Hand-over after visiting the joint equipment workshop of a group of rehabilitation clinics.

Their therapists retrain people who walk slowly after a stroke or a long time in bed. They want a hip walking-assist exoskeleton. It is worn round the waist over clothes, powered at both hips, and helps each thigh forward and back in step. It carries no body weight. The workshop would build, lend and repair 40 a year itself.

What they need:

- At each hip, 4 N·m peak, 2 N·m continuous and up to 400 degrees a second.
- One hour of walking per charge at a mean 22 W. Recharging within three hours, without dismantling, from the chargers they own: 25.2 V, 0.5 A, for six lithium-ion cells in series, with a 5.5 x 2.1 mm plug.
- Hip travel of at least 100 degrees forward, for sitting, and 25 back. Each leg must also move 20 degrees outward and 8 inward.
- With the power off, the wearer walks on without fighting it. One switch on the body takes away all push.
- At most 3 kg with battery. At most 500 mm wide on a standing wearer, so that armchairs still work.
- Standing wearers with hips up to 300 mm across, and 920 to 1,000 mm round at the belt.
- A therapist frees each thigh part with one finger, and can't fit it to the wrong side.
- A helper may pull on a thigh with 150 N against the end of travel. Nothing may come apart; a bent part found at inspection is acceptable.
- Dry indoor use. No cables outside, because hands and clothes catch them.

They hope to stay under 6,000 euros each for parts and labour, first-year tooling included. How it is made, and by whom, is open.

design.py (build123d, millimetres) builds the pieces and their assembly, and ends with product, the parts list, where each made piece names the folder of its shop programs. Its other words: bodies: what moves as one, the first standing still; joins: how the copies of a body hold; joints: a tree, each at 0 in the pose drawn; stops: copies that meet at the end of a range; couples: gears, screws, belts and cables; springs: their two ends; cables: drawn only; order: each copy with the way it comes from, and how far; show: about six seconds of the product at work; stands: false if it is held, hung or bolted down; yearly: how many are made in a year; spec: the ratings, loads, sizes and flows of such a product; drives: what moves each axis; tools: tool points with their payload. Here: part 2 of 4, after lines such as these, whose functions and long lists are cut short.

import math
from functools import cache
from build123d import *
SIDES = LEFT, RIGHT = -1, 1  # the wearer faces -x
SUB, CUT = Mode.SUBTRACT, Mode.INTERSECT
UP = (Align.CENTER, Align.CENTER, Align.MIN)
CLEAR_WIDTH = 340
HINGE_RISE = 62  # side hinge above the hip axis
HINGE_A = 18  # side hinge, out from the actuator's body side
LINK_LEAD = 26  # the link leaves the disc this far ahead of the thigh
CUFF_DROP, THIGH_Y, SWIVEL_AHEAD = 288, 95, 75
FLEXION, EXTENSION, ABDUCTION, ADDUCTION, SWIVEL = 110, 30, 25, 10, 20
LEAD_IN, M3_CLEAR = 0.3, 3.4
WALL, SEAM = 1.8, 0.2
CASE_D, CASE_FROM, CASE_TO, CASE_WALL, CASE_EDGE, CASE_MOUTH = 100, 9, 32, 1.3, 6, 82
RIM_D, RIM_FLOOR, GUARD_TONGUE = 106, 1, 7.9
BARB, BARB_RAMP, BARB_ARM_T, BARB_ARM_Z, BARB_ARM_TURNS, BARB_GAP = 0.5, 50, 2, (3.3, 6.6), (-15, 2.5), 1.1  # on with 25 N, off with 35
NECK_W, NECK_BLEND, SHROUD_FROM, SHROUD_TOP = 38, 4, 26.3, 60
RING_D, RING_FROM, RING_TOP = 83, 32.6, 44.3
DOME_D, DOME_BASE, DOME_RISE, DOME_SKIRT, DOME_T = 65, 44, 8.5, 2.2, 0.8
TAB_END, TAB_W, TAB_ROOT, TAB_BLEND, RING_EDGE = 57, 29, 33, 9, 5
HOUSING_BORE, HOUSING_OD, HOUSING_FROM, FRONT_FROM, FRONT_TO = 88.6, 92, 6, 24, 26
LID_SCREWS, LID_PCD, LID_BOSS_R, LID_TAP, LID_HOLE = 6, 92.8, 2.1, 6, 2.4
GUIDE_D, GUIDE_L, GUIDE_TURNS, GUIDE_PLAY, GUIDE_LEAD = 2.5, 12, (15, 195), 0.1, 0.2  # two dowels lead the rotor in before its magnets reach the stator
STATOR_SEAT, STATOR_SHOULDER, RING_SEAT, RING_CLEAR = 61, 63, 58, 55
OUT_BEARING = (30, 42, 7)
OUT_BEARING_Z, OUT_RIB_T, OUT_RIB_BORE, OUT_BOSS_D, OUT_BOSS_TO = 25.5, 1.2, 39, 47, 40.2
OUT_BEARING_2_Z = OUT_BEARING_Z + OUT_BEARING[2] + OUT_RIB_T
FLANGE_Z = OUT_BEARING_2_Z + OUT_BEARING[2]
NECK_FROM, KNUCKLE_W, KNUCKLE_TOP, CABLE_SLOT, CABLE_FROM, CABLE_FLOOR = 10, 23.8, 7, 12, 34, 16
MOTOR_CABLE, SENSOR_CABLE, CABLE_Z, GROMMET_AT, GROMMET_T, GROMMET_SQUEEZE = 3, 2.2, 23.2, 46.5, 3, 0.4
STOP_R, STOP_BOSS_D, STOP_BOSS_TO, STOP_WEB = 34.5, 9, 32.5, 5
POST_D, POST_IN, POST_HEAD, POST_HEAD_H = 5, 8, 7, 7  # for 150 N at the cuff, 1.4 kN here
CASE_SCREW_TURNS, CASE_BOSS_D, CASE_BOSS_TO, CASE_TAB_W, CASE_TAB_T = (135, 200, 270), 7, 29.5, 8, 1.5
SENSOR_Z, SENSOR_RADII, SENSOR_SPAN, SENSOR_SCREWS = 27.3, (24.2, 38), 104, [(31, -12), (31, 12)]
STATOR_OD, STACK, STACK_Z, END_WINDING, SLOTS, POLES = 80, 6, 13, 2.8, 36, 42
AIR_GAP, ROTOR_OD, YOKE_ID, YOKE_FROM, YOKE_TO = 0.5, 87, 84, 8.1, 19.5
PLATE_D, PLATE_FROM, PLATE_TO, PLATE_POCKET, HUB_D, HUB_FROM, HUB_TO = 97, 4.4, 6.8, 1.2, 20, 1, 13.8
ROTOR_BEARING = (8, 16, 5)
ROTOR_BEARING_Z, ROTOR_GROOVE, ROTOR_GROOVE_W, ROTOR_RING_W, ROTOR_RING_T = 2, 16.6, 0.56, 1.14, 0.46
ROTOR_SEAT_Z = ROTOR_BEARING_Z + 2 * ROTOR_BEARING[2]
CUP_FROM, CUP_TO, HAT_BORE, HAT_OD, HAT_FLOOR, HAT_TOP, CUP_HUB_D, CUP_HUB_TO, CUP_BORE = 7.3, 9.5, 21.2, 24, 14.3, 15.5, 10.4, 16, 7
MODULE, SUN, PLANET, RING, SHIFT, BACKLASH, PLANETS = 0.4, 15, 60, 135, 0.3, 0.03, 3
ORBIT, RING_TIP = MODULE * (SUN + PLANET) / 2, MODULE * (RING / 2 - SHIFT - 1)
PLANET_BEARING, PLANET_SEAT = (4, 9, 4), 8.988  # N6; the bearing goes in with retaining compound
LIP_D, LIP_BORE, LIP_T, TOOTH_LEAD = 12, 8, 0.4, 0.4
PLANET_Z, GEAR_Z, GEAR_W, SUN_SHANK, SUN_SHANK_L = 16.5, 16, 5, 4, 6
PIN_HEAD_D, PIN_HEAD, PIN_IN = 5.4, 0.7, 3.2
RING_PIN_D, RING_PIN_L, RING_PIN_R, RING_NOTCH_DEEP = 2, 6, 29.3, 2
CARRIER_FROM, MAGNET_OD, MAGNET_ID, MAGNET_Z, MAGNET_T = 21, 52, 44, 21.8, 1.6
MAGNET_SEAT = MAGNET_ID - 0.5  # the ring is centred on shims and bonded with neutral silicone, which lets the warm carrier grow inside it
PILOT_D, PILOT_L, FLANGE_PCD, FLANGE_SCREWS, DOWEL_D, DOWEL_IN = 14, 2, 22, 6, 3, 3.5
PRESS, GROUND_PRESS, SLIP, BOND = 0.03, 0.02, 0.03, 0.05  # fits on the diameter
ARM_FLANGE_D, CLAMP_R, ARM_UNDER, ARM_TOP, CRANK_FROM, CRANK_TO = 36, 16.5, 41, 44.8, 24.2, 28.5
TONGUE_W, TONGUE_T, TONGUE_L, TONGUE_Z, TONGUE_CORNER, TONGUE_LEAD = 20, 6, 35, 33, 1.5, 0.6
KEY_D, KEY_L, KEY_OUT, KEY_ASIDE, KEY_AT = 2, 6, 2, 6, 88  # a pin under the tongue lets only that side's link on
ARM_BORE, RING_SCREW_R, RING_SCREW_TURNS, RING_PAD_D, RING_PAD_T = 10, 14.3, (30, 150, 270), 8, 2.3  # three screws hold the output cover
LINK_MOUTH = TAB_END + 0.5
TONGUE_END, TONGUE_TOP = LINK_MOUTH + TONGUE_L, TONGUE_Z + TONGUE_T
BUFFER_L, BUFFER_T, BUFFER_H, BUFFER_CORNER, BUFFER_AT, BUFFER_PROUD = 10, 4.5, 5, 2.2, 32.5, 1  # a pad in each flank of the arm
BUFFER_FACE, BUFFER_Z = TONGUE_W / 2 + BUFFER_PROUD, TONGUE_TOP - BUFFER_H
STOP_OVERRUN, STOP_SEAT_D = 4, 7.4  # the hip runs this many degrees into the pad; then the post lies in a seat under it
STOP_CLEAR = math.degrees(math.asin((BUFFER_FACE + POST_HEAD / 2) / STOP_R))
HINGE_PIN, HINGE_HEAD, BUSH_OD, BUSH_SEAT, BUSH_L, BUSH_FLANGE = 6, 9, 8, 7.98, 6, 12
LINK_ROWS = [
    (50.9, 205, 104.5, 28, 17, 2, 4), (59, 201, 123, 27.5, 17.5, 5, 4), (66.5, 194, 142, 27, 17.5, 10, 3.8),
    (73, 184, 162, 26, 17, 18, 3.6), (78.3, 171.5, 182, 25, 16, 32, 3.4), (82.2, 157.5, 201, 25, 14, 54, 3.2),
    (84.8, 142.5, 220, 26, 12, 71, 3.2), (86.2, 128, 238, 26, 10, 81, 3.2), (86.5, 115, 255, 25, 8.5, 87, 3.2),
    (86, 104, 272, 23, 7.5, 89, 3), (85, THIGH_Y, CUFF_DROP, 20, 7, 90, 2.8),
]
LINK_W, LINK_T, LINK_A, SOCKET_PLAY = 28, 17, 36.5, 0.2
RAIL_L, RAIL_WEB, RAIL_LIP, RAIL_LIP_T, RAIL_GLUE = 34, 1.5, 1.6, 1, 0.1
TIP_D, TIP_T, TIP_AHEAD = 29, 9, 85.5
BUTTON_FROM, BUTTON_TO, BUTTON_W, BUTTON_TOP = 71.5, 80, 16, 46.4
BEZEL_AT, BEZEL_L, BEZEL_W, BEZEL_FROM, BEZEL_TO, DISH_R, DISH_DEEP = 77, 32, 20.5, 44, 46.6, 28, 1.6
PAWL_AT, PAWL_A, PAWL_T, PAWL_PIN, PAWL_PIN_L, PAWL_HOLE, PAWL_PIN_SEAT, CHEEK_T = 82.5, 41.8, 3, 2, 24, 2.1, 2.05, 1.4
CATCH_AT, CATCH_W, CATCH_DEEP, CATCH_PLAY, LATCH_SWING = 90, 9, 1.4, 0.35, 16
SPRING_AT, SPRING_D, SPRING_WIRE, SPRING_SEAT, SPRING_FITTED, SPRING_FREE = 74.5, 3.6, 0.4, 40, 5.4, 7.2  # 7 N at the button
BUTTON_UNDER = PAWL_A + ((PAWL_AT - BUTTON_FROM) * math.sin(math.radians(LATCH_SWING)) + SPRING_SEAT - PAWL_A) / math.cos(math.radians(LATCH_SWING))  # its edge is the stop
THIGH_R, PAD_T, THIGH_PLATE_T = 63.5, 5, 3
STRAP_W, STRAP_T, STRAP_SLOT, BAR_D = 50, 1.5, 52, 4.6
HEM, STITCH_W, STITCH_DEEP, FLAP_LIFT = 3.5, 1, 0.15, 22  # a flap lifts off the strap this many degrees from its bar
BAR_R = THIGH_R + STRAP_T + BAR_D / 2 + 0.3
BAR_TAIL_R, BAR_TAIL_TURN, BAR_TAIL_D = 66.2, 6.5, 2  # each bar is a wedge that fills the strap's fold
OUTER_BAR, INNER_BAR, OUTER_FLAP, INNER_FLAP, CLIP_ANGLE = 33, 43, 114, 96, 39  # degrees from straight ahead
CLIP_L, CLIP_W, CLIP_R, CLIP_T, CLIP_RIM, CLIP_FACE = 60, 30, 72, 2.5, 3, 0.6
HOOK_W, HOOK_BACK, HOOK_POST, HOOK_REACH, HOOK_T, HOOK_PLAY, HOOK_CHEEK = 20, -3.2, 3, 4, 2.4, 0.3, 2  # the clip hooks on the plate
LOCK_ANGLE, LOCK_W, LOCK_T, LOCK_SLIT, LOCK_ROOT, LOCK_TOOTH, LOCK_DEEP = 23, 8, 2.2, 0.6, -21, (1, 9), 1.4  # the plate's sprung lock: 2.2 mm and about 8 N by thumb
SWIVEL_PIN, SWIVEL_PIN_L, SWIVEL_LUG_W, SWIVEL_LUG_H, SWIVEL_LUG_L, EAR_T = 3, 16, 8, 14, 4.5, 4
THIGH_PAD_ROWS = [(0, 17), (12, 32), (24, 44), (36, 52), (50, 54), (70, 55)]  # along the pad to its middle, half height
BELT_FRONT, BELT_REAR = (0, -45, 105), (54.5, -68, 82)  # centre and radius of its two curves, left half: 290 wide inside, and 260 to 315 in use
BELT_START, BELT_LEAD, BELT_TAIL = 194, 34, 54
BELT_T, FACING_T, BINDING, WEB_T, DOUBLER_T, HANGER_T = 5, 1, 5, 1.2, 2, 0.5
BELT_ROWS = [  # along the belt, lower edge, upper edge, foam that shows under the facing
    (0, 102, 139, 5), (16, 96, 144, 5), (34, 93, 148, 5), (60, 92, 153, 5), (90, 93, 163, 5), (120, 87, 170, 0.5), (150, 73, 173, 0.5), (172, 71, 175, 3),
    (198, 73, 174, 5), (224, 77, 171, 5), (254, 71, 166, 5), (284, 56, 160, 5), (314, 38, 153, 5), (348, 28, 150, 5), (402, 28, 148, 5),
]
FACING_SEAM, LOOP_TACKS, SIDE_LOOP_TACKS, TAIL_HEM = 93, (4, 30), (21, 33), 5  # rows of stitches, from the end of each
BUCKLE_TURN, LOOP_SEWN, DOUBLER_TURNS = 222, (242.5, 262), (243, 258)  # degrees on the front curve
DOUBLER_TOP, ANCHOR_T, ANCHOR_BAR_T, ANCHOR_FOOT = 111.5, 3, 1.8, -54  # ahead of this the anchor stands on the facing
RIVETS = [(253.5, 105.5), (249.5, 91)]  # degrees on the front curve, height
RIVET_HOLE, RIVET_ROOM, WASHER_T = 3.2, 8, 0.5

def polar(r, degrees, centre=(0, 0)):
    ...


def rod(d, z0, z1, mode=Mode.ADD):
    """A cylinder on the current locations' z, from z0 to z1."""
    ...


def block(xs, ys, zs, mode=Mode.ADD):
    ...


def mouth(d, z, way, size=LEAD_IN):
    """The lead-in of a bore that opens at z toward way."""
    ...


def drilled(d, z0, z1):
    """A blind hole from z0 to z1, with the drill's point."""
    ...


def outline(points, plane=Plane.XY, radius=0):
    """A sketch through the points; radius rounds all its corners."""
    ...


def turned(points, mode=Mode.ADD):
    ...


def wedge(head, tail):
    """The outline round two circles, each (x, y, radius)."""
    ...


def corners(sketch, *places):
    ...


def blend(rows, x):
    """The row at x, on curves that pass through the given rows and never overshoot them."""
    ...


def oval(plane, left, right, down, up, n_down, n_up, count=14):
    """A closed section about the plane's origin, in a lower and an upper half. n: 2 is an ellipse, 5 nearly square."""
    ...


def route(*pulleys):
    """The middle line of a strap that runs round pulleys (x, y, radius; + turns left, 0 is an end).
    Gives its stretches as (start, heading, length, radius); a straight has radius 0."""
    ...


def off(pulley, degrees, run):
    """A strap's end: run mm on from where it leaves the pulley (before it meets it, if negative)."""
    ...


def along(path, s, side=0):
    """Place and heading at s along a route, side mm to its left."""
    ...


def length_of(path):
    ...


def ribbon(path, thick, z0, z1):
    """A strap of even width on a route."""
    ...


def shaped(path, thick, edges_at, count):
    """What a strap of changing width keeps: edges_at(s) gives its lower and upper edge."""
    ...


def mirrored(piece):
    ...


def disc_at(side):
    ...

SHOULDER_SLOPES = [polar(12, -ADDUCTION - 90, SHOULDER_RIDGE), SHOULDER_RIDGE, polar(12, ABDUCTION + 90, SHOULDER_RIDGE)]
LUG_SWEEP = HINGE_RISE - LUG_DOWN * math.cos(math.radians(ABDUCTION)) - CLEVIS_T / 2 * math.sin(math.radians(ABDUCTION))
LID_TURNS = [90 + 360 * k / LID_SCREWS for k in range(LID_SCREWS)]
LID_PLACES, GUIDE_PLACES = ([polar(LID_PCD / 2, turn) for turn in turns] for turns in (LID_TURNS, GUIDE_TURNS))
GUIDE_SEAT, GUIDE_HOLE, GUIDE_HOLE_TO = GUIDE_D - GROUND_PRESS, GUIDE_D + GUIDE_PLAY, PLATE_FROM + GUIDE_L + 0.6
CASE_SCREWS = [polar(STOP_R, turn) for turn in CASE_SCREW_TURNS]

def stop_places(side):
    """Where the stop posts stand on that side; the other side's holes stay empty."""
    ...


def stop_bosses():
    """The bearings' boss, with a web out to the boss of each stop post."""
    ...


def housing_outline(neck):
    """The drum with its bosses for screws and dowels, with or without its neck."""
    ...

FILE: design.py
def make_housing():
    """Drum, stator boss, bearing boss and neck in one"""
    with BuildPart() as housing:
        for neck, z0, z1 in ((False, HOUSING_FROM, NECK_FROM), (True, NECK_FROM, FRONT_TO)):
            extrude(Pos(0, 0, z0) * housing_outline(neck), z1 - z0)
        for way in (-1, 1):
            extrude(outline([*SHOULDER_SLOPES, (HINGE_RISE, FRONT_TO + 3), (HINGE_RISE, NECK_FROM - 5)], Plane.YZ.offset(way * KNUCKLE_W / 2)), NECK_W / 2, dir=(way, 0, 0), mode=SUB)
        rod(HOUSING_BORE, HOUSING_FROM, FRONT_FROM, SUB)
        mouth(HOUSING_BORE, HOUSING_FROM, -1)
        seat, bore = (STATOR_SEAT - BOND) / 2, OUT_BEARING[1] / 2
        turned([(RING_SEAT / 2, STACK_Z, LEAD_IN), (seat, STACK_Z, LEAD_IN), (seat, STACK_Z + STACK), (STATOR_SHOULDER / 2, STACK_Z + STACK), (STATOR_SHOULDER / 2, FRONT_FROM),
                (RING_CLEAR / 2, FRONT_FROM), (RING_CLEAR / 2, GEAR_Z + GEAR_W), (RING_SEAT / 2, GEAR_Z + GEAR_W)])
        extrude(stop_bosses(), STOP_BOSS_TO - FRONT_TO)
        rod(OUT_BOSS_D, FRONT_TO, OUT_BOSS_TO)
        rod(2 * bore, FRONT_FROM, OUT_BEARING_2_Z - OUT_RIB_T, SUB)  # the rib between the two seats locates the bearings both ways
        rod(2 * bore, OUT_BEARING_2_Z, OUT_BOSS_TO, SUB)
        rod(OUT_RIB_BORE, FRONT_FROM, OUT_BOSS_TO, SUB)
        mouth(2 * bore, FRONT_FROM, -1)
        mouth(2 * bore, OUT_BOSS_TO, 1)
        with Locations(stop_places(LEFT) + stop_places(RIGHT)):
            rod(POST_D, FRONT_FROM, STOP_BOSS_TO, SUB)
            mouth(POST_D, STOP_BOSS_TO, 1)
        with Locations(CASE_SCREWS):
            rod(CASE_BOSS_D, FRONT_TO, CASE_BOSS_TO)
            rod(3, FRONT_FROM, CASE_BOSS_TO, SUB)
        with Locations(SENSOR_SCREWS):
            rod(5, FRONT_TO, SENSOR_Z)
            rod(2, FRONT_FROM - 0.5, SENSOR_Z, SUB)
        with Locations(LID_PLACES):
            rod(2, HOUSING_FROM, HOUSING_FROM + LID_TAP, SUB)
        with Locations(GUIDE_PLACES):
            drilled(GUIDE_HOLE, HOUSING_FROM, GUIDE_HOLE_TO)
            mouth(GUIDE_HOLE, HOUSING_FROM, -1, GUIDE_LEAD)
        with Locations(RING_PINS):
            drilled(RING_PIN_SEAT, FRONT_TO, RING_PIN_Z - 0.3)
        with BuildSketch(Plane.XY.offset(CABLE_FLOOR)):  # the harness leaves through the neck
            with Locations((0, CABLE_FROM + 20)):
                SlotOverall(40, CABLE_SLOT, rotation=90)
        extrude(amount=FRONT_TO, mode=SUB)
        with Locations(Plane.YZ), Locations((HINGE_RISE, HINGE_A)):
            rod(BUSH_SEAT, -KNUCKLE_W / 2, KNUCKLE_W / 2, SUB)
            for way in (-1, 1):
                mouth(BUSH_SEAT, way * KNUCKLE_W / 2, way)
    return housing.part


END_PLATE_PROFILE = [
    (7, HUB_FROM), (HUB_D / 2, HUB_FROM, LEAD_IN), (HUB_D / 2, PLATE_FROM), (PLATE_D / 2, PLATE_FROM, LEAD_IN), (PLATE_D / 2, HOUSING_FROM),
    ((HOUSING_BORE - SLIP) / 2, HOUSING_FROM), ((HOUSING_BORE - SLIP) / 2, PLATE_TO, 0.2), (HUB_D / 2, PLATE_TO), (HUB_D / 2, HUB_TO, 0.2),
    (ROTOR_BEARING[1] / 2, HUB_TO, LEAD_IN), (ROTOR_BEARING[1] / 2, ROTOR_BEARING_Z), (7, ROTOR_BEARING_Z),
]


def sectors(inner, outer, rib, z, radius):
    """Six windows between spokes, which point at the screws."""
    with BuildSketch(Plane.XY.offset(z)) as shape:
        Circle(outer)
        Circle(inner, mode=SUB)
        with Locations([Rot(0, 0, turn) for turn in LID_TURNS[:LID_SCREWS // 2]]):
            Rectangle(3 * outer, rib, mode=SUB)
        fillet(shape.vertices(), radius)
    return shape.sketch


def make_end_plate():
    """Carries both rotor bearings"""
    with BuildPart() as plate:
        turned(END_PLATE_PROFILE)
        rod(ROTOR_GROOVE, ROTOR_SEAT_Z, ROTOR_SEAT_Z + ROTOR_GROOVE_W, SUB)
        extrude(sectors(15, 41.5, 4, PLATE_TO, 4.2), -PLATE_POCKET, mode=SUB)
        with Locations(LID_PLACES):
            rod(LID_HOLE, PLATE_FROM, PLATE_TO, SUB)
        with Locations(GUIDE_PLACES):
            rod(GUIDE_SEAT, PLATE_FROM, PLATE_TO, SUB)
    return plate.part


ROTOR_CUP_PROFILE = [
    (CUP_BORE / 2, ROTOR_SEAT_Z, LEAD_IN), (HAT_BORE / 2, ROTOR_SEAT_Z), (HAT_BORE / 2, CUP_FROM, LEAD_IN), (ROTOR_OD / 2, CUP_FROM), (ROTOR_OD / 2, YOKE_FROM),
    ((YOKE_ID - BOND) / 2, YOKE_FROM), ((YOKE_ID - BOND) / 2, CUP_TO, LEAD_IN), (HAT_OD / 2, CUP_TO), (HAT_OD / 2, HAT_TOP, 0.5), (CUP_HUB_D / 2, HAT_TOP),
    (CUP_HUB_D / 2, CUP_HUB_TO), (CUP_BORE / 2, CUP_HUB_TO),
]


def make_rotor_cup():
    """Its hat reaches over the bearings' hub"""
    with BuildPart() as cup:
        turned(ROTOR_CUP_PROFILE)
        turned([(CUP_HUB_D / 2, ROTOR_SEAT_Z), (HAT_BORE / 2, ROTOR_SEAT_Z), (HAT_BORE / 2, HAT_FLOOR), (CUP_HUB_D / 2, HAT_FLOOR)], SUB)
        extrude(sectors(17, 38, 6, CUP_FROM, 4.2), CUP_TO - CUP_FROM, mode=SUB)
    return cup.part


SHAFT_HEAD, SHAFT_BORE_FROM = 0.7, CUP_HUB_TO - SUN_SHANK_L - 1.5
ROTOR_SHAFT_PROFILE = [
    (0, ROTOR_BEARING_Z - SHAFT_HEAD), (5, ROTOR_BEARING_Z - SHAFT_HEAD, 0.2), (5, ROTOR_BEARING_Z), (ROTOR_BEARING[0] / 2, ROTOR_BEARING_Z),
    (ROTOR_BEARING[0] / 2, ROTOR_SEAT_Z, 0.2), ((CUP_BORE + PRESS) / 2, ROTOR_SEAT_Z), ((CUP_BORE + PRESS) / 2, CUP_HUB_TO, LEAD_IN), (0, CUP_HUB_TO),
]


def make_rotor_shaft():
    with BuildPart() as shaft:
        turned(ROTOR_SHAFT_PROFILE)
        drilled(SUN_SHANK, CUP_HUB_TO, SHAFT_BORE_FROM)
        mouth(SUN_SHANK, CUP_HUB_TO, 1)
    return shaft.part


def flank(teeth, shift, thinning, radii):
    """Points of an involute flank as (radius, degrees from the tooth's middle); 20 degrees pressure angle."""
    pressure, pitch = math.radians(20), MODULE * teeth / 2
    base, involute = pitch * math.cos(pressure), lambda a: math.tan(a) - a
    half = (MODULE * (math.pi / 2 + 2 * shift * math.tan(pressure)) - thinning) / (2 * pitch) + involute(pressure)
    return [(r, math.degrees(half - involute(math.acos(min(base / r, 1))))) for r in radii]


def tip_radius(teeth, shift):
    return MODULE * (teeth / 2 + 1 + shift)


def spur(teeth, shift, z):
    tip = tip_radius(teeth, shift)
    root, edges = tip - 2.25 * MODULE, []
    points = flank(teeth, shift, BACKLASH, (root, (root + tip) / 2, tip))
    for k in range(teeth):
        rising, falling, after = ([(*polar(r, 360 * j / teeth + way * a), z) for r, a in points] for j, way in ((k, -1), (k, 1), (k + 1, -1)))
        edges += [Edge.make_three_point_arc(*rising), Edge.make_three_point_arc(rising[2], (*polar(tip, 360 * k / teeth), z), falling[2]),
                  Edge.make_three_point_arc(*falling[::-1]), Edge.make_line(falling[0], after[0])]
    return Face(Wire(edges))


def tooth_lead(tip, z, outward, way):
    """The chamfer on the teeth's ends that face way; they point outward (1) or inward (-1)."""
    turned([(tip - outward * (TOOTH_LEAD + 0.1), z + way * 0.1), (tip + outward * 0.1, z + way * 0.1), (tip + outward * 0.1, z - way * (TOOTH_LEAD + 0.1))], SUB)


def make_sun_pinion():
    """Its shank is under the roots, so that the hob runs out"""
    with BuildPart() as sun:
        extrude(spur(SUN, SHIFT, GEAR_Z), GEAR_W, dir=(0, 0, 1))
        tooth_lead(tip_radius(SUN, SHIFT), GEAR_Z + GEAR_W, 1, 1)
        turned([(0, GEAR_Z), ((SUN_SHANK + GROUND_PRESS) / 2, GEAR_Z), ((SUN_SHANK + GROUND_PRESS) / 2, GEAR_Z - SUN_SHANK_L, LEAD_IN), (0, GEAR_Z - SUN_SHANK_L)])
    return sun.part


def make_planet():
    """Its bearing is pressed in against a lip"""
    bore, wide = PLANET_SEAT, PLANET_BEARING[2]
    with BuildPart() as planet:
        extrude(spur(PLANET, -SHIFT, 0), wide, dir=(0, 0, 1))
        tooth_lead(tip_radius(PLANET, -SHIFT), 0, 1, -1)
        rod(LIP_D, -LIP_T, 0)
        rod(LIP_BORE, -LIP_T, 0, SUB)
        rod(bore, 0, wide, SUB)
        mouth(bore, wide, 1)
    return planet.part


def ring_teeth():
    """The ring gear's inside: a gap lies on its x."""
    points = flank(RING, -SHIFT, -BACKLASH, (RING_TIP, RING_TIP + 2.25 * MODULE))
    return [polar(r, 360 * k / RING + way * a) for k in range(RING) for way in (-1, 1) for r, a in points[::-way]]


RING_OD = RING_SEAT - BOND  # bonded: a press fit would swell the stator's thin seat
RING_PINS = [polar(RING_PIN_R, 90 + 360 * k / 3) for k in range(3)]  # half in the housing, half in the ring; they take its torque
RING_PIN_SEAT, RING_PIN_Z, RING_NOTCH = RING_PIN_D + BOND, STACK_Z + STACK + 0.5, RING_PIN_D + 0.1


def make_ring_gear():
    with BuildPart() as ring:
        rod(RING_OD, 0, GEAR_W)
        chamfer(ring.edges().group_by(Axis.Z)[-1], LEAD_IN)
        extrude(outline(ring_teeth()), GEAR_W, mode=SUB)
        tooth_lead(RING_TIP, GEAR_W, -1, 1)
        with Locations(RING_PINS):
            rod(RING_NOTCH, GEAR_W - RING_NOTCH_DEEP, GEAR_W, SUB)
    return ring.part


PIN_PAD_Z = PLANET_Z + PLANET_BEARING[2]
PLANET_PIN_PROFILE = [
    (0, PLANET_Z - PIN_HEAD), (PIN_HEAD_D / 2, PLANET_Z - PIN_HEAD, 0.2), (PIN_HEAD_D / 2, PLANET_Z), (PLANET_BEARING[0] / 2, PLANET_Z),
    (PLANET_BEARING[0] / 2, PIN_PAD_Z + PIN_IN, LEAD_IN), (0, PIN_PAD_Z + PIN_IN),
]
PIN_HOLE, PIN_HOLE_L = PLANET_BEARING[0] - PRESS, PIN_IN + 0.7


def make_planet_pin():
    with BuildPart() as pin:
        turned(PLANET_PIN_PROFILE)
    return pin.part


CARRIER_PROFILE = [
    (11, PIN_PAD_Z), (24, PIN_PAD_Z), (24, MAGNET_Z), (MAGNET_SEAT / 2, MAGNET_Z), (MAGNET_SEAT / 2, MAGNET_Z + MAGNET_T, LEAD_IN),
    (19.5, MAGNET_Z + MAGNET_T), (19.5, OUT_BEARING_Z - 0.5, LEAD_IN), (CLAMP_R, OUT_BEARING_Z - 0.5), (CLAMP_R, OUT_BEARING_Z), (OUT_BEARING[0] / 2, OUT_BEARING_Z),
    (OUT_BEARING[0] / 2, FLANGE_Z, 0.5), (PILOT_D / 2, FLANGE_Z, LEAD_IN), (PILOT_D / 2, 29), (11, 29),
]
FLANGE_TURNS = [360 * k / FLANGE_SCREWS for k in range(FLANGE_SCREWS)]
DOWEL_AT, DOWEL_SEAT, DOWEL_DEEP, FLANGE_TAP = (0, FLANGE_PCD / 2), DOWEL_D - 0.02, DOWEL_IN + 1, 6.5


def make_carrier():
    with BuildPart() as carrier:
        turned(CARRIER_PROFILE)
        rod(60, PIN_PAD_Z, CARRIER_FROM, SUB)
        with PolarLocations(ORBIT, PLANETS):
            rod(PIN_HEAD_D, PIN_PAD_Z, CARRIER_FROM)  # pads for the bearings' inner rings
            rod(PIN_HOLE, PIN_PAD_Z, PIN_PAD_Z + PIN_HOLE_L, SUB)
            mouth(PIN_HOLE, PIN_PAD_Z, -1, 0.2)
        with PolarLocations(FLANGE_PCD / 2, FLANGE_SCREWS):
            rod(3, FLANGE_Z - FLANGE_TAP, FLANGE_Z, SUB)
        with Locations(DOWEL_AT):
            drilled(DOWEL_SEAT, FLANGE_Z, FLANGE_Z - DOWEL_DEEP)
    return carrier.part


SPACER_PROFILE = [(OUT_BEARING[0] / 2 + 0.05, 0), (CLAMP_R, 0), (CLAMP_R, OUT_RIB_T), (OUT_BEARING[0] / 2 + 0.05, OUT_RIB_T)]


def make_bearing_spacer():
    with BuildPart() as spacer:
        turned(SPACER_PROFILE)
    return spacer.part


KEY_SEAT, KEY_HOLE_TO = KEY_D + BOND, TONGUE_Z + KEY_L - KEY_OUT
RING_SCREWS = [polar(RING_SCREW_R, turn) for turn in RING_SCREW_TURNS]
STOP_SEAT_TURN = STOP_CLEAR - STOP_OVERRUN + math.degrees((STOP_SEAT_D - POST_HEAD) / 2 / STOP_R)
STOP_SEATS = [polar(STOP_R, way * STOP_SEAT_TURN - 90) for way in (-1, 1)]


def key_place(side):
    return (-side * KEY_ASIDE, -KEY_AT)


def buffer_places(side):
    """The middles of the pads' faces: the one for extension, then the one for flexion."""
    return [Pos(way * BUFFER_FACE, -BUFFER_AT, BUFFER_Z) * Rot(0, 0, 90 - 90 * way) for way in (-side, side)]


def buffer_outline():
    with BuildSketch() as shape:
        Rectangle(BUFFER_T, BUFFER_L, align=(Align.MAX, Align.CENTER))
        fillet(shape.vertices().group_by(Axis.X)[0], BUFFER_CORNER)
    return shape.sketch

def make_output_arm():
    """Flange, crank and the tongue that takes the link"""
    with BuildPart() as arm:
        with BuildSketch(Plane.XY.offset(TONGUE_Z)) as shape:
            Circle(ARM_FLANGE_D / 2)
            Rectangle(TONGUE_W, TONGUE_END, align=(Align.CENTER, Align.MAX))
            chamfer(shape.vertices().group_by(Axis.Y)[0], TONGUE_CORNER)
            fillet([v for v in shape.vertices() if abs(abs(v.X) - TONGUE_W / 2) < 1e-4 and v.Y > -ARM_FLANGE_D], 6.5)
        extrude(amount=ARM_TOP - TONGUE_Z)
        rod(2 * CRANK_FROM, TONGUE_Z, ARM_UNDER, SUB)
        turned([(CRANK_TO, TONGUE_TOP), (100, TONGUE_TOP), (100, ARM_TOP), (CRANK_TO, ARM_TOP)], SUB)
        chamfer([edge for edge in arm.edges().filter_by(Plane.XY) if edge.center().Y < TONGUE_CORNER - TONGUE_END], TONGUE_LEAD)
        turned([(0, FLANGE_Z - PILOT_L), ((PILOT_D - SLIP) / 2, FLANGE_Z - PILOT_L, LEAD_IN), ((PILOT_D - SLIP) / 2, FLANGE_Z), (CLAMP_R, FLANGE_Z), (CLAMP_R, ARM_UNDER), (0, ARM_UNDER)])
        with BuildSketch(Plane.XY.offset(TONGUE_TOP)):  # the pawl drops in here
            with Locations((0, CATCH_W / 2 - CATCH_AT)):
                RectangleRounded(CATCH_W, CATCH_W, 2.2)
        extrude(amount=-CATCH_DEEP, mode=SUB)
        with BuildSketch(Plane.XY.offset(TONGUE_Z)):
            with Locations((0, -52)):
                SlotOverall(24, 9, rotation=90)
        extrude(amount=TONGUE_T, mode=SUB)
        for place in buffer_places(LEFT):
            extrude(place * buffer_outline(), BUFFER_H, mode=SUB)
        with Locations(STOP_SEATS):
            rod(STOP_SEAT_D, TONGUE_Z, BUFFER_Z, SUB)
        with PolarLocations(FLANGE_PCD / 2, FLANGE_SCREWS):
            rod(M3_CLEAR, FLANGE_Z, ARM_TOP, SUB)
        with Locations(DOWEL_AT):
            rod(DOWEL_D + SLIP, FLANGE_Z, ARM_TOP, SUB)
        with Locations([key_place(side) for side in SIDES]):
            drilled(KEY_SEAT, TONGUE_Z, KEY_HOLE_TO)
        with Locations(RING_SCREWS):
            rod(3, FLANGE_Z, ARM_TOP, SUB)
        rod(ARM_BORE, FLANGE_Z - PILOT_L, ARM_TOP, SUB)  # the dome snaps in here
        mouth(ARM_BORE, ARM_TOP, 1)
    return arm.part


STOP_POST_PROFILE = [
    (0, STOP_BOSS_TO - POST_IN), ((POST_D + GROUND_PRESS) / 2, STOP_BOSS_TO - POST_IN, LEAD_IN), ((POST_D + GROUND_PRESS) / 2, STOP_BOSS_TO), (POST_HEAD / 2, STOP_BOSS_TO),
    (POST_HEAD / 2, STOP_BOSS_TO + POST_HEAD_H, LEAD_IN), (0, STOP_BOSS_TO + POST_HEAD_H),
]


def make_stop_post():
    """Its head sinks into the arm's buffer, and then lies on the arm itself"""
    with BuildPart() as post:
        turned(STOP_POST_PROFILE)
    return post.part


def make_end_buffer():
    """A pad of 90 Shore A, bonded in the arm's pocket; it brakes the rotor and the link from full speed"""
    with BuildPart() as buffer:
        extrude(buffer_outline(), BUFFER_H)
    return buffer.part


def make_grommet():
    """Squeezed in the neck's slot, it grips the three cables and keeps their flexing from the solder pads"""
    with BuildPart() as grommet:
        with BuildSketch():
            with Locations((0, CABLE_FLOOR)):
                Rectangle(CABLE_SLOT + GROMMET_SQUEEZE, SHROUD_FROM - CABLE_FLOOR, align=(Align.CENTER, Align.MIN))
            with Locations((0, CABLE_Z)):
                SlotOverall(MOTOR_CABLE + 2 * SENSOR_CABLE, SENSOR_CABLE, mode=SUB)
                Circle(MOTOR_CABLE / 2, mode=SUB)
                Rectangle(GROMMET_SQUEEZE, CABLE_SLOT, align=(Align.CENTER, Align.MIN), mode=SUB)  # the cables are laid in through this slit
        extrude(amount=GROMMET_T)
    return grommet.part


def make_actuator_cover():
    with BuildPart() as room:
        rod(CASE_D - 2 * CASE_WALL, 0, CASE_TO - CASE_WALL)
        fillet(room.edges().group_by(Axis.Z)[-1], CASE_EDGE - CASE_WALL - 0.7)
        block((-NECK_W / 2, NECK_W / 2), (0, 80), (0, SHROUD_FROM))
        block((-NECK_W, NECK_W), (LUG_SWEEP - 0.5, 80), (0, SHROUD_FROM))
    with BuildPart() as neck:
        block((-NECK_W / 2 - CASE_WALL, NECK_W / 2 + CASE_WALL), (CASE_MOUTH / 2, SHROUD_TOP), (CASE_FROM, SHROUD_FROM + CASE_WALL))
        fillet(neck.edges().filter_by(Axis.Y).group_by(Axis.Z)[-1], CASE_WALL)
    with BuildPart() as cover:
        rod(CASE_D, CASE_FROM, CASE_TO)
        fillet(cover.edges().group_by(Axis.Z)[-1], CASE_EDGE)
        add(neck.part)
        fillet([edge for edge in cover.edges().filter_by(Axis.Z) if CASE_MOUTH / 2 < edge.center().Y < CASE_D / 2], NECK_BLEND)
        add(room.part, mode=SUB)
        rod(CASE_MOUTH - 2, 0, CASE_TO, SUB)
        with Locations([Rot(0, 0, turn) for turn in CASE_SCREW_TURNS]):  # tabs on the housing's bosses
            block((STOP_R, CASE_MOUTH / 2 + 1), (-CASE_TAB_W / 2, CASE_TAB_W / 2), (CASE_BOSS_TO, CASE_BOSS_TO + CASE_TAB_T))
            with Locations((STOP_R, 0)):
                rod(CASE_TAB_W, CASE_BOSS_TO, CASE_BOSS_TO + CASE_TAB_T)
                rod(M3_CLEAR, CASE_BOSS_TO, CASE_TO, SUB)
    return cover.part


def ring_sector(radii, zs, turns):
    with BuildPart() as sector:
        revolve(outline([(radii[0], zs[0]), (radii[1], zs[0]), (radii[1], zs[1]), (radii[0], zs[1])], Plane.XZ.rotated((0, 0, turns[0]))), Axis.Z, turns[1] - turns[0])
    return sector.part


def make_hip_guard():
    """The dark rim. Six sprung barbs snap over the end plate's edge; it is prised off at the notch."""
    inner, edge, (low, high), (root, tip) = PLATE_D / 2 + 0.15, PLATE_D / 2, BARB_ARM_Z, BARB_ARM_TURNS
    back, crest = inner + BARB_ARM_T, HOUSING_FROM + BARB / math.tan(math.radians(BARB_RAMP))
    barbs = [Rot(0, 0, turn + 180 / LID_SCREWS) for turn in LID_TURNS]
    with BuildPart() as slit:  # it frees an arm in the wall, and opens under the case to let the powder out
        pocket = [(inner - 1, low - BARB_GAP), (back + 0.2, low - BARB_GAP), (back + BARB_GAP, low), (back + BARB_GAP, high + BARB_GAP),
                  (CASE_D / 2, high + BARB_GAP), (CASE_D / 2, CASE_FROM), (inner - 1, CASE_FROM)]
        revolve(outline(pocket, Plane.XZ.rotated((0, 0, root))), Axis.Z, tip + 2 - root)
        add(ring_sector((inner - 2, back), BARB_ARM_Z, (root - 1, tip)), mode=SUB)
    with BuildPart() as barb:
        extrude(outline([(inner + 0.9, HOUSING_FROM), (edge, HOUSING_FROM), (edge - BARB, crest), (edge - BARB, crest + 0.2), (inner, crest + 0.95), (inner + 0.4, crest + 0.95), (inner + 0.9, high)], Plane.XZ), 1.8, both=True)
    with BuildPart() as guard:
        rod(RIM_D, 0, CASE_FROM - SEAM)
        fillet(guard.edges().group_by(Axis.Z)[0], 5)
        fillet(guard.edges().group_by(Axis.Z)[-1], 1.2)
        block((-NECK_W / 2 + 1, NECK_W / 2 - 1), (PLATE_D / 2 + 0.3, SHROUD_TOP - 3), (GUARD_TONGUE, NECK_FROM - 0.4))  # hides the neck's slot
        turned([(0, RIM_FLOOR), (inner - 6, RIM_FLOOR), (inner - 2, 2.2), (inner, 2.6), (inner, CASE_FROM), (0, CASE_FROM)], SUB)
        with Locations(barbs):
            add(slit.part, mode=SUB)
            add(barb.part)
            block((inner - 5, inner - 0.9), (-4, 4), (RIM_FLOOR + 0.2, PLATE_FROM))  # seats
        block((-5, 5), (-RIM_D, -edge), (CASE_FROM - 1.4, CASE_FROM), SUB)  # notch for a blade
    return guard.part


WEB, WEB_R, DOME_PLAY = 1.3, 20, 0.3
DOME_HUB_R, DOME_FOOT, DOME_KEY_W = 10.4, (6, 7.6), 3
DOME_LEG_W, DOME_LEG_T, DOME_LEG_ROOT, DOME_RAMP = 3.6, 1.6, 49.4, 60  # on with 10 N, off with 45


def make_output_cover():
    """The white ring that turns with the link, and its tab."""
    outer, seat, low = RING_D / 2, DOME_D / 2 + DOME_PLAY, DOME_BASE - DOME_SKIRT - DOME_PLAY
    with BuildPart() as cover:
        with BuildSketch(Plane.XY.offset(RING_FROM)) as shape:
            Circle(outer)
            Polygon((-TAB_ROOT / 2, -30), (-TAB_W / 2, -TAB_END), (TAB_W / 2, -TAB_END), (TAB_ROOT / 2, -30), align=None)
            fillet(corners(shape, (-TAB_W / 2, -outer), (TAB_W / 2, -outer)), TAB_BLEND)
        extrude(amount=RING_TOP - RING_FROM)
        fillet(cover.edges().group_by(Axis.Z)[-1].sort_by(Axis.Y)[1:], RING_EDGE)
        turned([(0, RING_FROM), (outer - 1.6, RING_FROM), (outer - 1.6, low - 2), (outer - 3, low - WEB), (seat, low - WEB), (seat, 50), (0, 50)], SUB)
        turned([(0, ARM_TOP), (WEB_R, ARM_TOP), (seat - 4, low - WEB), (seat, low - WEB), (seat, low), (seat - 3, low), (WEB_R + 0.5, ARM_TOP + WEB), (0, ARM_TOP + WEB)])
        block((-TONGUE_W / 2 - 0.2, TONGUE_W / 2 + 0.2), (-TAB_END, -20), (0, TONGUE_TOP + 0.2), SUB)
        block((-TONGUE_W / 2 - 4, TONGUE_W / 2 + 4), (-CRANK_TO - 0.8, -14.5), (0, 50), SUB)  # window over the crank
        rod(2 * WEB_R, ARM_TOP, ARM_TOP + WEB)
        with Locations(RING_SCREWS):
            rod(RING_PAD_D, ARM_TOP, ARM_TOP + RING_PAD_T)
            rod(M3_CLEAR, 0, 50, SUB)
        with PolarLocations(FLANGE_PCD / 2, FLANGE_SCREWS):
            rod(6.2, 0, 50, SUB)
        rod(ARM_BORE + 2 * BARB + 0.4, 0, 50, SUB)
        block((-DOME_KEY_W / 2 - SEAM, DOME_KEY_W / 2 + SEAM), (0, DOME_FOOT[1] + SEAM), (0, 50), SUB)  # for the dome's key
    return cover.part


DOME_BALL = (DOME_D ** 2 / 4 + DOME_RISE ** 2) / (2 * DOME_RISE)
DOME_EDGE = 1.8


def dome_body(under):
    with BuildPart() as body:
        with BuildSketch(Plane.XZ) as shape:
            with Locations((0, DOME_BASE + DOME_RISE - DOME_BALL)):
                Circle(DOME_BALL - under)
            with Locations((0, DOME_BASE - DOME_SKIRT)):
                Rectangle(DOME_D / 2 - under, 20, align=(Align.MIN, Align.MIN), mode=CUT)
            fillet(shape.vertices().group_by(Axis.X)[-1].sort_by(Axis.Y)[-1], DOME_EDGE - under)
        revolve(axis=Axis.Z)
    return body.part


def make_dome():
    with BuildPart() as dome:
        add(dome_body(0))
        add(dome_body(DOME_T), mode=SUB)
    return dome.part


def make_dome_hub():
    """Bonded under the dome. Four sprung legs snap through the output arm, and a key keeps it from turning; the dome's edge is sunk, so only a blade lifts it"""
    foot, bore, under = ARM_TOP + WEB, ARM_BORE / 2, FLANGE_Z - PILOT_L
    outer, inner, crest = bore - 0.1, bore - 0.1 - DOME_LEG_T, under - BARB / math.tan(math.radians(DOME_RAMP))
    with BuildPart() as legs:
        turned([(inner, DOME_LEG_ROOT), (inner, crest - 1.7), (outer - 0.1, crest - 1.7), (bore + BARB, crest - 0.2), (bore + BARB, crest), (bore, under), (outer, under), (outer, DOME_LEG_ROOT)])
        with GridLocations(ARM_BORE + DOME_LEG_W, ARM_BORE + DOME_LEG_W, 2, 2):
            Box(ARM_BORE, ARM_BORE, 2 * DOME_LEG_ROOT, mode=SUB)
    with BuildPart() as hub:
        turned([(0, DOME_LEG_ROOT), (DOME_FOOT[0], DOME_LEG_ROOT), (DOME_FOOT[0], foot), (DOME_FOOT[1], foot), (DOME_FOOT[1], foot + 1), (DOME_HUB_R, foot + 2.6), (DOME_HUB_R, 60), (0, 60)])
        add(dome_body(DOME_T + BOND), mode=CUT)
        block((-DOME_KEY_W / 2, DOME_KEY_W / 2), (DOME_FOOT[0], DOME_FOOT[1] - SEAM), (ARM_TOP + SEAM, foot + 1))
        add(legs.part)
    return hub.part


# ======== Thigh frame

TONGUE = Rot(0, LINK_LEAD, 0) * disc_at(LEFT)  # the output's axes, in the left thigh's
SWIVEL_FLOOR = SWIVEL_LUG_L * math.cos(math.radians(SWIVEL)) + SWIVEL_LUG_H / 2 * math.sin(math.radians(SWIVEL))


SADDLE_W = PAWL_T + 2 * (BOND + CHEEK_T)
LATCH_SLOT = SADDLE_W + 2 * SOCKET_PLAY
RAIL_SLOT = TONGUE_T + 2 * SLIP
RAIL_H = RAIL_SLOT + 2 * RAIL_LIP_T
RAIL_PLACES = [Pos(way * (TONGUE_W / 2 + SLIP), RAIL_L / 2 - TONGUE_END, TONGUE_Z + TONGUE_T / 2) * Rot(0, -way * 90, 0) for way in (-1, 1)]


def make_socket_rail():
    """Two are bonded in each link round a dummy tongue; they guide the tongue's edges without shake"""
    with BuildPart() as rail:
        block((-RAIL_H / 2, RAIL_H / 2), (-RAIL_L / 2, RAIL_L / 2), (-RAIL_WEB, RAIL_LIP))
        block((-RAIL_SLOT / 2, RAIL_SLOT / 2), (-RAIL_L, RAIL_L), (0, RAIL_LIP), SUB)
    return rail.part


def link_body():
    """Flat beside the hip, it twists a quarter turn to lie flat before the thigh."""
    straight = [(*polar(r, LINK_LEAD)[::-1], thick) for r, thick in ((LINK_MOUTH, LINK_T), (76, LINK_T), (96, LINK_T))]
    rows = [(ahead, CLEAR_WIDTH / 2 + LINK_A, down, LINK_W, thick, 0, 4) for ahead, down, thick in straight] + LINK_ROWS
    middles = [Vector(-ahead, -out, -down) for ahead, out, down, *_ in rows]
    sections = []
    for k, (*_, wide, thick, twist, n) in enumerate(rows):
        heading = (middles[min(k + 1, len(rows) - 1)] - middles[max(k - 1, 0)]).normalized()
        across = Vector(-math.cos(math.radians(twist)), math.sin(math.radians(twist)), 0)
        plane = Plane(middles[k], x_dir=across - heading * across.dot(heading), z_dir=heading)
        sections.append(oval(plane, wide / 2, wide / 2, thick / 2, thick / 2, n, n, 10))
    return Solid.make_loft(sections)


def button_outline(grow, z):
    """A half moon, flat side up the link."""
    with BuildSketch(Plane.XY.offset(z)) as sketch:
        with Locations(Pos(0, BUTTON_W / 2 - BUTTON_TO) * Rot(0, 0, 90)):
            Circle(BUTTON_W / 2 + grow)
        with Locations((0, grow - BUTTON_FROM)):
            Rectangle(2 * BUTTON_W, BUTTON_W, align=(Align.CENTER, Align.MIN), mode=SUB)
        fillet(sketch.vertices().group_by(Axis.Y)[-1], 1.5 + grow)
    return sketch.sketch


def bezel_outline(grow):
    with BuildSketch(Plane.XY.offset(BEZEL_FROM)) as sketch:
        with Locations((0, -BEZEL_AT)):
            SlotOverall(BEZEL_L + 2 * grow, BEZEL_W + 2 * grow, rotation=90)
    return sketch.sketch


def make_latch_bezel():
    """The oval round the button, with a dish for the thumb. It stands above the button, so that nothing flat can press it."""
    with BuildPart() as bezel:
        extrude(bezel_outline(0), BEZEL_TO - BEZEL_FROM)
        fillet(bezel.edges().group_by(Axis.Z)[-1], 0.6)
        with Locations((0, -BUTTON_FROM, BEZEL_TO + DISH_R - DISH_DEEP)):
            Sphere(DISH_R, rotation=(90, 0, 0), mode=SUB)
        extrude(button_outline(0.7, SPRING_SEAT), 10, mode=SUB)
        block((-LATCH_SLOT / 2, LATCH_SLOT / 2), (-PAWL_AT - 5, -BUTTON_TO), (0, PAWL_A + 3.5), SUB)  # room for the button's saddle
    return bezel.part


@cache
def make_left_link():
    with BuildPart() as socket:
        with Locations(RAIL_PLACES):
            block((-RAIL_H / 2 - RAIL_GLUE, RAIL_H / 2 + RAIL_GLUE), (-RAIL_L / 2, RAIL_L / 2 + 2), (-RAIL_WEB - RAIL_GLUE, RAIL_LIP + RAIL_GLUE))
        with Locations(key_place(LEFT)):
            block((-KEY_D / 2 - 0.3, KEY_D / 2 + 0.3), (-KEY_D, KEY_AT + 1 - LINK_MOUTH), (TONGUE_Z - KEY_OUT - 0.3, TONGUE_Z))
        block((-TONGUE_W / 2 - SOCKET_PLAY, TONGUE_W / 2 + SOCKET_PLAY), (-TONGUE_END, 1 - LINK_MOUTH), (TONGUE_Z - SOCKET_PLAY, TONGUE_TOP + SOCKET_PLAY))
        loft([Face.make_rect(TONGUE_W + 2 * SOCKET_PLAY + more, TONGUE_T + 2 * SOCKET_PLAY + more, Plane((0, y, TONGUE_Z + TONGUE_T / 2), x_dir=(1, 0, 0), z_dir=(0, 1, 0)))
              for y, more in ((0.2 - LINK_MOUTH, 2), (-0.8 - LINK_MOUTH, 0))])
        block((-LATCH_SLOT / 2, LATCH_SLOT / 2), (-CATCH_AT - 1.2, -SPRING_AT - 2.2), (TONGUE_TOP, BEZEL_TO))
        extrude(button_outline(0.9, SPRING_SEAT), 10)
        extrude(bezel_outline(0.15), 10)
        with Locations(Plane.YZ), Locations((-PAWL_AT, PAWL_A)):
            rod(PAWL_PIN_SEAT, -LINK_W, LINK_W)
    with BuildPart() as tip:
        with Locations(Plane.YZ):
            Cylinder(TIP_D / 2, TIP_T)
        fillet(tip.edges().filter_by(GeomType.CIRCLE), TIP_T / 2 - 0.8)
    with BuildPart() as link:
        add(link_body())
        add(socket.part.moved(TONGUE), mode=SUB)
        add(tip.part.moved(Pos(-TIP_AHEAD, -THIGH_Y, -CUFF_DROP)))
        with Locations((-SWIVEL_AHEAD, -THIGH_Y, -CUFF_DROP)):  # the lug's corners are the swivel's stops
            block((SWIVEL_AHEAD - TIP_AHEAD, SWIVEL_LUG_L), (-SWIVEL_LUG_W / 2, SWIVEL_LUG_W / 2), (-SWIVEL_LUG_H / 2, SWIVEL_LUG_H / 2))
            with Locations(Plane.XZ):
                rod(SWIVEL_PIN + 0.25, -SWIVEL_LUG_W, SWIVEL_LUG_W, SUB)
    return link.part


def make_right_link():
    return mirrored(make_left_link())


PAWL_REACH = math.hypot(CATCH_AT - PAWL_AT, PAWL_A - TONGUE_TOP) - CATCH_PLAY
PAWL_TAIL, PAWL_TAIL_Z = PAWL_AT - SPRING_AT - 2.6, (-0.4, 2)
PAWL_BACK = [polar(PAWL_REACH, -7), (1, PAWL_TAIL_Z[1]), (-PAWL_TAIL, PAWL_TAIL_Z[1])]
PAWL_PLANE = Plane((0, -PAWL_AT, PAWL_A), x_dir=(0, -1, 0), z_dir=(-1, 0, 0))  # in the output's axes
SADDLE_LINE = [(-PAWL_TAIL, 0.3), (-1.5, -1.9), (1.3, -1.9), (4.2, 0), (4.2, 1.9), (1, 3), (-PAWL_TAIL, 3)]


def make_pawl():
    """A strut about its pin: x runs down the link, y outward. Its tip is an arc about the pin, so a pull can't lift it"""
    low = PAWL_A - TONGUE_TOP + CATCH_DEEP
    toe = (math.sqrt(PAWL_REACH ** 2 - low ** 2), -low)
    with BuildPart() as pawl:
        with BuildSketch():
            with BuildLine():
                Polyline(*PAWL_BACK, (-PAWL_TAIL, PAWL_TAIL_Z[0]), (-1.2, -2.1), (1.2, -2.2), (toe[0] - 0.3, -low), toe)
                RadiusArc(toe, PAWL_BACK[0], -PAWL_REACH)
            make_face()
            Circle(PAWL_HOLE / 2, mode=SUB)
        extrude(amount=PAWL_T)
    return pawl.part


def make_release_button():
    """It sits astride the pawl on the same pin, and bears on its back either side of the pin."""
    with BuildPart() as button:
        extrude(button_outline(0, BUTTON_UNDER), BUTTON_TOP - BUTTON_UNDER)
        fillet(button.edges().group_by(Axis.Z)[-1], 0.8)
        extrude(outline(SADDLE_LINE, PAWL_PLANE), SADDLE_W / 2, both=True)
        extrude(outline([*PAWL_BACK, (-PAWL_TAIL, -4), (PAWL_REACH, -4)], PAWL_PLANE), PAWL_T / 2 + BOND, both=True, mode=SUB)
        with Locations(PAWL_PLANE):
            rod(PAWL_HOLE + 0.1, -SADDLE_W, SADDLE_W, SUB)
        with Locations((0, -SPRING_AT)):
            rod(SPRING_D + 0.6, 0, SPRING_SEAT + SPRING_FITTED, SUB)
    return button.part


def make_latch_spring():
    with BuildPart() as spring:
        rod(SPRING_D, 0, SPRING_FITTED)
        rod(SPRING_D - 2 * SPRING_WIRE, 0, SPRING_FITTED, SUB)
    return spring.part


# The cuff's x points back and its -y to the outer side of the leg.
CLIP = Location(Plane((0, 0, 0), x_dir=(*polar(1, 90 - CLIP_ANGLE), 0), z_dir=(*polar(1, 180 - CLIP_ANGLE), 0)))  # x runs back along the strap
HOOK_TIP, HOOK_TOP = HOOK_BACK - HOOK_POST - HOOK_REACH, CLIP_R - HOOK_PLAY
HOOK_UNDER, CLIP_FOOT = HOOK_TOP - HOOK_T, THIGH_R + THIGH_PLATE_T + HOOK_PLAY
LOCK = Rot(0, 0, CLIP_ANGLE - LOCK_ANGLE) * CLIP


def make_thigh_plate():
    outer, floor, ears = THIGH_R + THIGH_PLATE_T, SWIVEL_AHEAD - SWIVEL_FLOOR, SWIVEL_LUG_W / 2 + 0.25
    tail = polar(BAR_TAIL_R, BAR_TAIL_TURN)
    with BuildPart() as plate:
        bar = extrude(wedge((BAR_R, 0, BAR_D / 2 - 0.05), (*tail, BAR_TAIL_D / 2)), STRAP_SLOT / 2 + 3, both=True, mode=Mode.PRIVATE)
        with BuildSketch(Plane.YZ) as face:
            Polygon((-13, -44), (13, -44), (39, -20), (39, 20), (13, 44), (-13, 44), (-39, 32), (-39, -32), align=None)
            fillet(face.vertices(), 6)
        extrude(amount=-outer - 5)
        rod(2 * outer, -50, 50, CUT)
        rod(2 * THIGH_R, -50, 50, SUB)
        with Locations(Rot(0, 0, 180 + OUTER_BAR)):
            for way in (-1, 1):  # horns that carry the strap's bar
                block((THIGH_R + 0.5, BAR_R + BAR_D / 2), (-8, tail[1] + BAR_TAIL_D), (way * STRAP_SLOT / 2, way * (STRAP_SLOT / 2 + 4)))
            block((50, 80), (-BAR_D / 2 - STRAP_T - 1.2, 20), (-STRAP_SLOT / 2, STRAP_SLOT / 2), SUB)
            add(bar)
        with Locations(Plane.YZ):
            with Locations((0, 0, -floor)):
                Cone(11, 15, floor - THIGH_R - 0.5, align=UP)
        with BuildSketch(Plane.XZ.offset(ears), Plane.XZ.offset(-ears - EAR_T)):
            with Locations((-SWIVEL_AHEAD, 0)):
                Circle(4.5)
            Polygon((-floor + 1, -7), (-floor + 1, 7), (-SWIVEL_AHEAD - 1, 4.3), (-SWIVEL_AHEAD - 1, -4.3), align=None)
        extrude(amount=EAR_T)
        with Locations((-SWIVEL_AHEAD, 0, 0)), Locations(Plane.XZ):
            rod(SWIVEL_PIN, -20, 20, SUB)
        with Locations(CLIP):  # the hook for the clip
            block((HOOK_BACK - HOOK_POST, HOOK_BACK), (-HOOK_W / 2, HOOK_W / 2), (THIGH_R + 0.2, HOOK_TOP))
            block((HOOK_TIP, HOOK_BACK), (-HOOK_W / 2, HOOK_W / 2), (HOOK_UNDER, HOOK_TOP))
        with Locations(LOCK):  # a tongue whose square tooth stands before the clip's heel
            block((-LOCK_W / 2 - LOCK_SLIT, LOCK_W / 2 + LOCK_SLIT), (LOCK_ROOT, LOCK_TOOTH[1] + LOCK_SLIT), (THIGH_R - 2, outer), SUB)
            block((-LOCK_W / 2, LOCK_W / 2), (LOCK_ROOT - 1, LOCK_TOOTH[1]), (outer - LOCK_T - 0.1, outer - 0.1))
            block((-LOCK_W / 2, LOCK_W / 2), LOCK_TOOTH, (outer - 1, CLIP_FOOT + LOCK_DEEP))
    return plate.part


def make_strap_clip():
    """The cuff's buckle, on the inner side of the leg. The strap turns round its bar and keeps its length there.
    The strap's pull draws it under the plate's hook, and the plate's lock springs up before its heel. To free it, press the lock and push the clip forward."""
    half = HOOK_W / 2 + HOOK_PLAY + HOOK_CHEEK
    bar, tail = polar(BAR_R, 90 - INNER_BAR + CLIP_ANGLE), polar(BAR_TAIL_R, 90 - INNER_BAR + CLIP_ANGLE - BAR_TAIL_TURN)
    horn = [(bar[0] - 5, CLIP_R), (bar[0] + BAR_D / 2, CLIP_R), (tail[0] + 1.4, tail[1] + 1.2), (tail[0] + 1.4, tail[1] - 1.3), (bar[0] - 5, bar[1] - BAR_D / 2 - 0.2)]
    with BuildPart() as hook:  # heel, cheeks and lip
        block((-CLIP_W / 2, HOOK_BACK), (-half, half), (THIGH_R, CLIP_R))
        block((HOOK_TIP, 0), (HOOK_CHEEK - half, half - HOOK_CHEEK), (THIGH_R, CLIP_R), SUB)
        block((HOOK_TIP, HOOK_TIP + HOOK_REACH - HOOK_PLAY), (-half, half), (THIGH_R, HOOK_UNDER - HOOK_PLAY))
        with Locations(Plane.XZ):
            rod(2 * CLIP_FOOT, -CLIP_L, CLIP_L, SUB)
        with Locations(CLIP.inverse() * LOCK):
            block((-LOCK_W, LOCK_W / 2 + HOOK_PLAY), (-CLIP_L, CLIP_L), (THIGH_R, CLIP_R), SUB)
    with BuildPart() as clip:
        with BuildSketch(Plane.XY.offset(CLIP_R)):
            SlotOverall(CLIP_L, CLIP_W, rotation=90)
        extrude(amount=CLIP_T)
        fillet(clip.edges().group_by(Axis.Z)[-1], CLIP_T - 0.8)
        with BuildSketch(Plane.XY.offset(CLIP_R + CLIP_T)):  # the face stands proud of its rim
            SlotOverall(CLIP_L - 2 * CLIP_RIM, CLIP_W - 2 * CLIP_RIM, rotation=90)
        extrude(amount=CLIP_FACE)
        with Locations((-4, 0, CLIP_R + CLIP_T + CLIP_FACE)):
            Box(2, CLIP_L - 18, 1.6, mode=SUB)
        for way in (-1, 1):
            extrude(outline(horn, Plane.XZ.offset(way * (STRAP_SLOT / 2 + 1))), 1, both=True)
        extrude(Plane.XZ * wedge((*bar, BAR_D / 2 - 0.05), (*tail, BAR_TAIL_D / 2)), STRAP_SLOT / 2 + 1, both=True)
        add(hook.part)
    return clip.part


def thigh_pad_route():
    half, curve = THIGH_PAD_ROWS[-1][0], (0, 0, THIGH_R - PAD_T / 2)
    turn = math.degrees((half - 1) / curve[2])
    return route(off(curve, 180 - turn, -1), curve, off(curve, 180 + turn, 1))


def thigh_pad_edges(s):
    half = THIGH_PAD_ROWS[-1][0]
    high = blend(THIGH_PAD_ROWS + [(2 * half - s, h) for s, h in THIGH_PAD_ROWS[-2::-1]], s)[1]
    return -high, high


def make_thigh_pad():
    with BuildPart() as pad:
        add(ribbon(thigh_pad_route(), PAD_T, -60, 60))
        add(shaped(thigh_pad_route(), PAD_T, thigh_pad_edges, 48), mode=CUT)
    return pad.part


FLAP_CORNER = 14


def thigh_strap_route():
    """Round the back of the thigh; each end turns round a bar and sticks to the strap by hook and loop."""
    fold, flap = -(BAR_D + STRAP_T) / 2, (0, 0, -THIGH_R - 1.5 * STRAP_T - 0.1)
    return route(off(flap, 180 + OUTER_FLAP, -2), flap, (*polar(BAR_R, 180 + OUTER_BAR), fold), (0, 0, THIGH_R + STRAP_T / 2),
                 (*polar(BAR_R, 180 - INNER_BAR), fold), flap, off(flap, 180 - INNER_FLAP, 2))


def make_thigh_strap():
    path, half, flap = thigh_strap_route(), STRAP_W / 2, THIGH_R + 2 * STRAP_T + 0.1
    corner = math.degrees((FLAP_CORNER - 2) / flap)
    faces = [(THIGH_R + STRAP_T, (OUTER_FLAP, 360 - INNER_FLAP)), (flap, (OUTER_BAR + FLAP_LIFT, OUTER_FLAP - corner)), (flap, (corner - INNER_FLAP, -INNER_BAR - FLAP_LIFT))]
    ends = [Plane(Pos(*at) * Rot(0, 0, heading + way) * Location(Plane.XZ)) for s, way in ((0, 0), (length_of(path), 180)) for at, heading in [along(path, s)]]
    with BuildPart() as hems:  # they run on round the flaps' ends
        for end in ends:
            with BuildSketch(end):
                with Locations((half, 0)):
                    RectangleRounded(STRAP_W - 2 * HEM, STRAP_W - 2 * HEM, FLAP_CORNER - HEM)
                    RectangleRounded(STRAP_W - 2 * (HEM + STITCH_W), STRAP_W - 2 * (HEM + STITCH_W), FLAP_CORNER - HEM - STITCH_W, mode=SUB)
                Rectangle(2 * FLAP_CORNER + 1, STRAP_W, mode=CUT)
            extrude(amount=4, both=True)
        rod(2 * (flap - STITCH_DEEP), -STRAP_W, STRAP_W, SUB)
    with BuildPart() as waste:  # the flaps' corners are rounded
        for end in ends:
            with BuildSketch(end):
                with Locations((FLAP_CORNER / 2 - 1, 0)):
                    Rectangle(FLAP_CORNER + 2, STRAP_W + 2)
                with Locations((half, 0)):
                    RectangleRounded(STRAP_W + 0.2, STRAP_W + 0.2, FLAP_CORNER, mode=SUB)
            extrude(amount=4, both=True)
        rod(2 * (THIGH_R + STRAP_T) + 0.1, -STRAP_W, STRAP_W, SUB)
    with BuildPart() as strap:
        add(ribbon(path, STRAP_T, -half, half))
        for face, turns in faces:  # each edge is hemmed; its stitches draw the cloth in
            for seam in (HEM - half, half - HEM - STITCH_W):
                add(ring_sector((face - STITCH_DEEP, face + 0.05), (seam, seam + STITCH_W), [180 + turn for turn in turns]), mode=SUB)
        for _, turns in faces[1:]:  # a row across each flap ends its hook tape
            start = min(turns, key=abs)
            add(ring_sector((flap - STITCH_DEEP, flap + 0.05), (HEM - half, half - HEM), [180 + start + way * math.degrees(STITCH_W / flap) / 2 for way in (-1, 1)]), mode=SUB)
        add([hems.part, waste.part], mode=SUB)
    return strap.part


# ======== Belt, in the frame's axes


def belt_curves(out):
    """The belt's two curves, out mm outside the foam."""
    return [(x, y, r + out) for x, y, r in (BELT_FRONT, BELT_REAR)]


def belt_pad_route():
    front, rear = belt_curves(-BELT_T / 2)
    return route(off(front, BELT_START, -BELT_LEAD), front, rear, off(rear, 360, BELT_TAIL))


def belt_pad_edges(s):
    return blend(BELT_ROWS, s)[1:3]

def belt_facing_route():
    front, rear = belt_curves(FACING_T / 2)
    return route(off(front, BELT_START, BINDING - BELT_LEAD), front, rear, off(rear, 360, BELT_TAIL - BINDING))


def belt_facing_edges(s):
    """The foam's bound edge shows round it; under the rivets it comes down to the foam's edge."""
    _, low, high, shows = blend(BELT_ROWS, BINDING + s * (length_of(belt_pad_route()) - 2 * BINDING) / length_of(belt_facing_route()))
    return low + shows, high - BINDING


def stitches(path, s, face, z0, z1):
    """A row of stitches across a strap, s along it, on the face that lies so far to the left of its route; they draw the cloth in."""
    at, heading = along(path, s, face)
    with Locations(Pos(*at) * Rot(0, 0, heading)):
        block((-STITCH_W / 2, STITCH_W / 2), (-STITCH_DEEP, STITCH_DEEP), (z0, z1), SUB)


def rivets_at():
    """z points out of the belt, from the foam's outer face."""
    return [Location(Plane((*polar(BELT_FRONT[2], turn, BELT_FRONT), z), z_dir=(*polar(1, turn), 0))) for turn, z in RIVETS]


def belt_layer(path, thick, edges_at, hole):
    with BuildPart() as layer:
        add(ribbon(path, thick, 0, 200))
        add(shaped(path, thick + 2, edges_at, 72), mode=CUT)
        with Locations(rivets_at()):
            rod(hole, -10, 10, SUB)
    return layer.part


@cache
def make_left_belt_pad():
    return belt_layer(belt_pad_route(), BELT_T, belt_pad_edges, RIVET_ROOM)


def make_right_belt_pad():
    return mirrored(make_left_belt_pad())


@cache
def make_left_belt_facing():
    with BuildPart() as facing:
        add(belt_layer(belt_facing_route(), FACING_T, belt_facing_edges, RIVET_HOLE))
        stitches(belt_facing_route(), FACING_SEAM, -FACING_T / 2, 0, 200)
    return facing.part


def make_right_belt_facing():
    return mirrored(make_left_belt_facing())


def doubler_route():
    front = belt_curves(FACING_T + DOUBLER_T / 2)[0]
    return route(off(front, DOUBLER_TURNS[0] + 1, -2), front, off(front, DOUBLER_TURNS[1] - 1, 2))


def doubler_edges(s):
    """Its lower edge follows the facing's."""
    ahead = BELT_LEAD - BINDING + math.radians(DOUBLER_TURNS[0] - BELT_START) * (BELT_FRONT[2] + FACING_T / 2)
    return belt_facing_edges(ahead + s)[0], DOUBLER_TOP
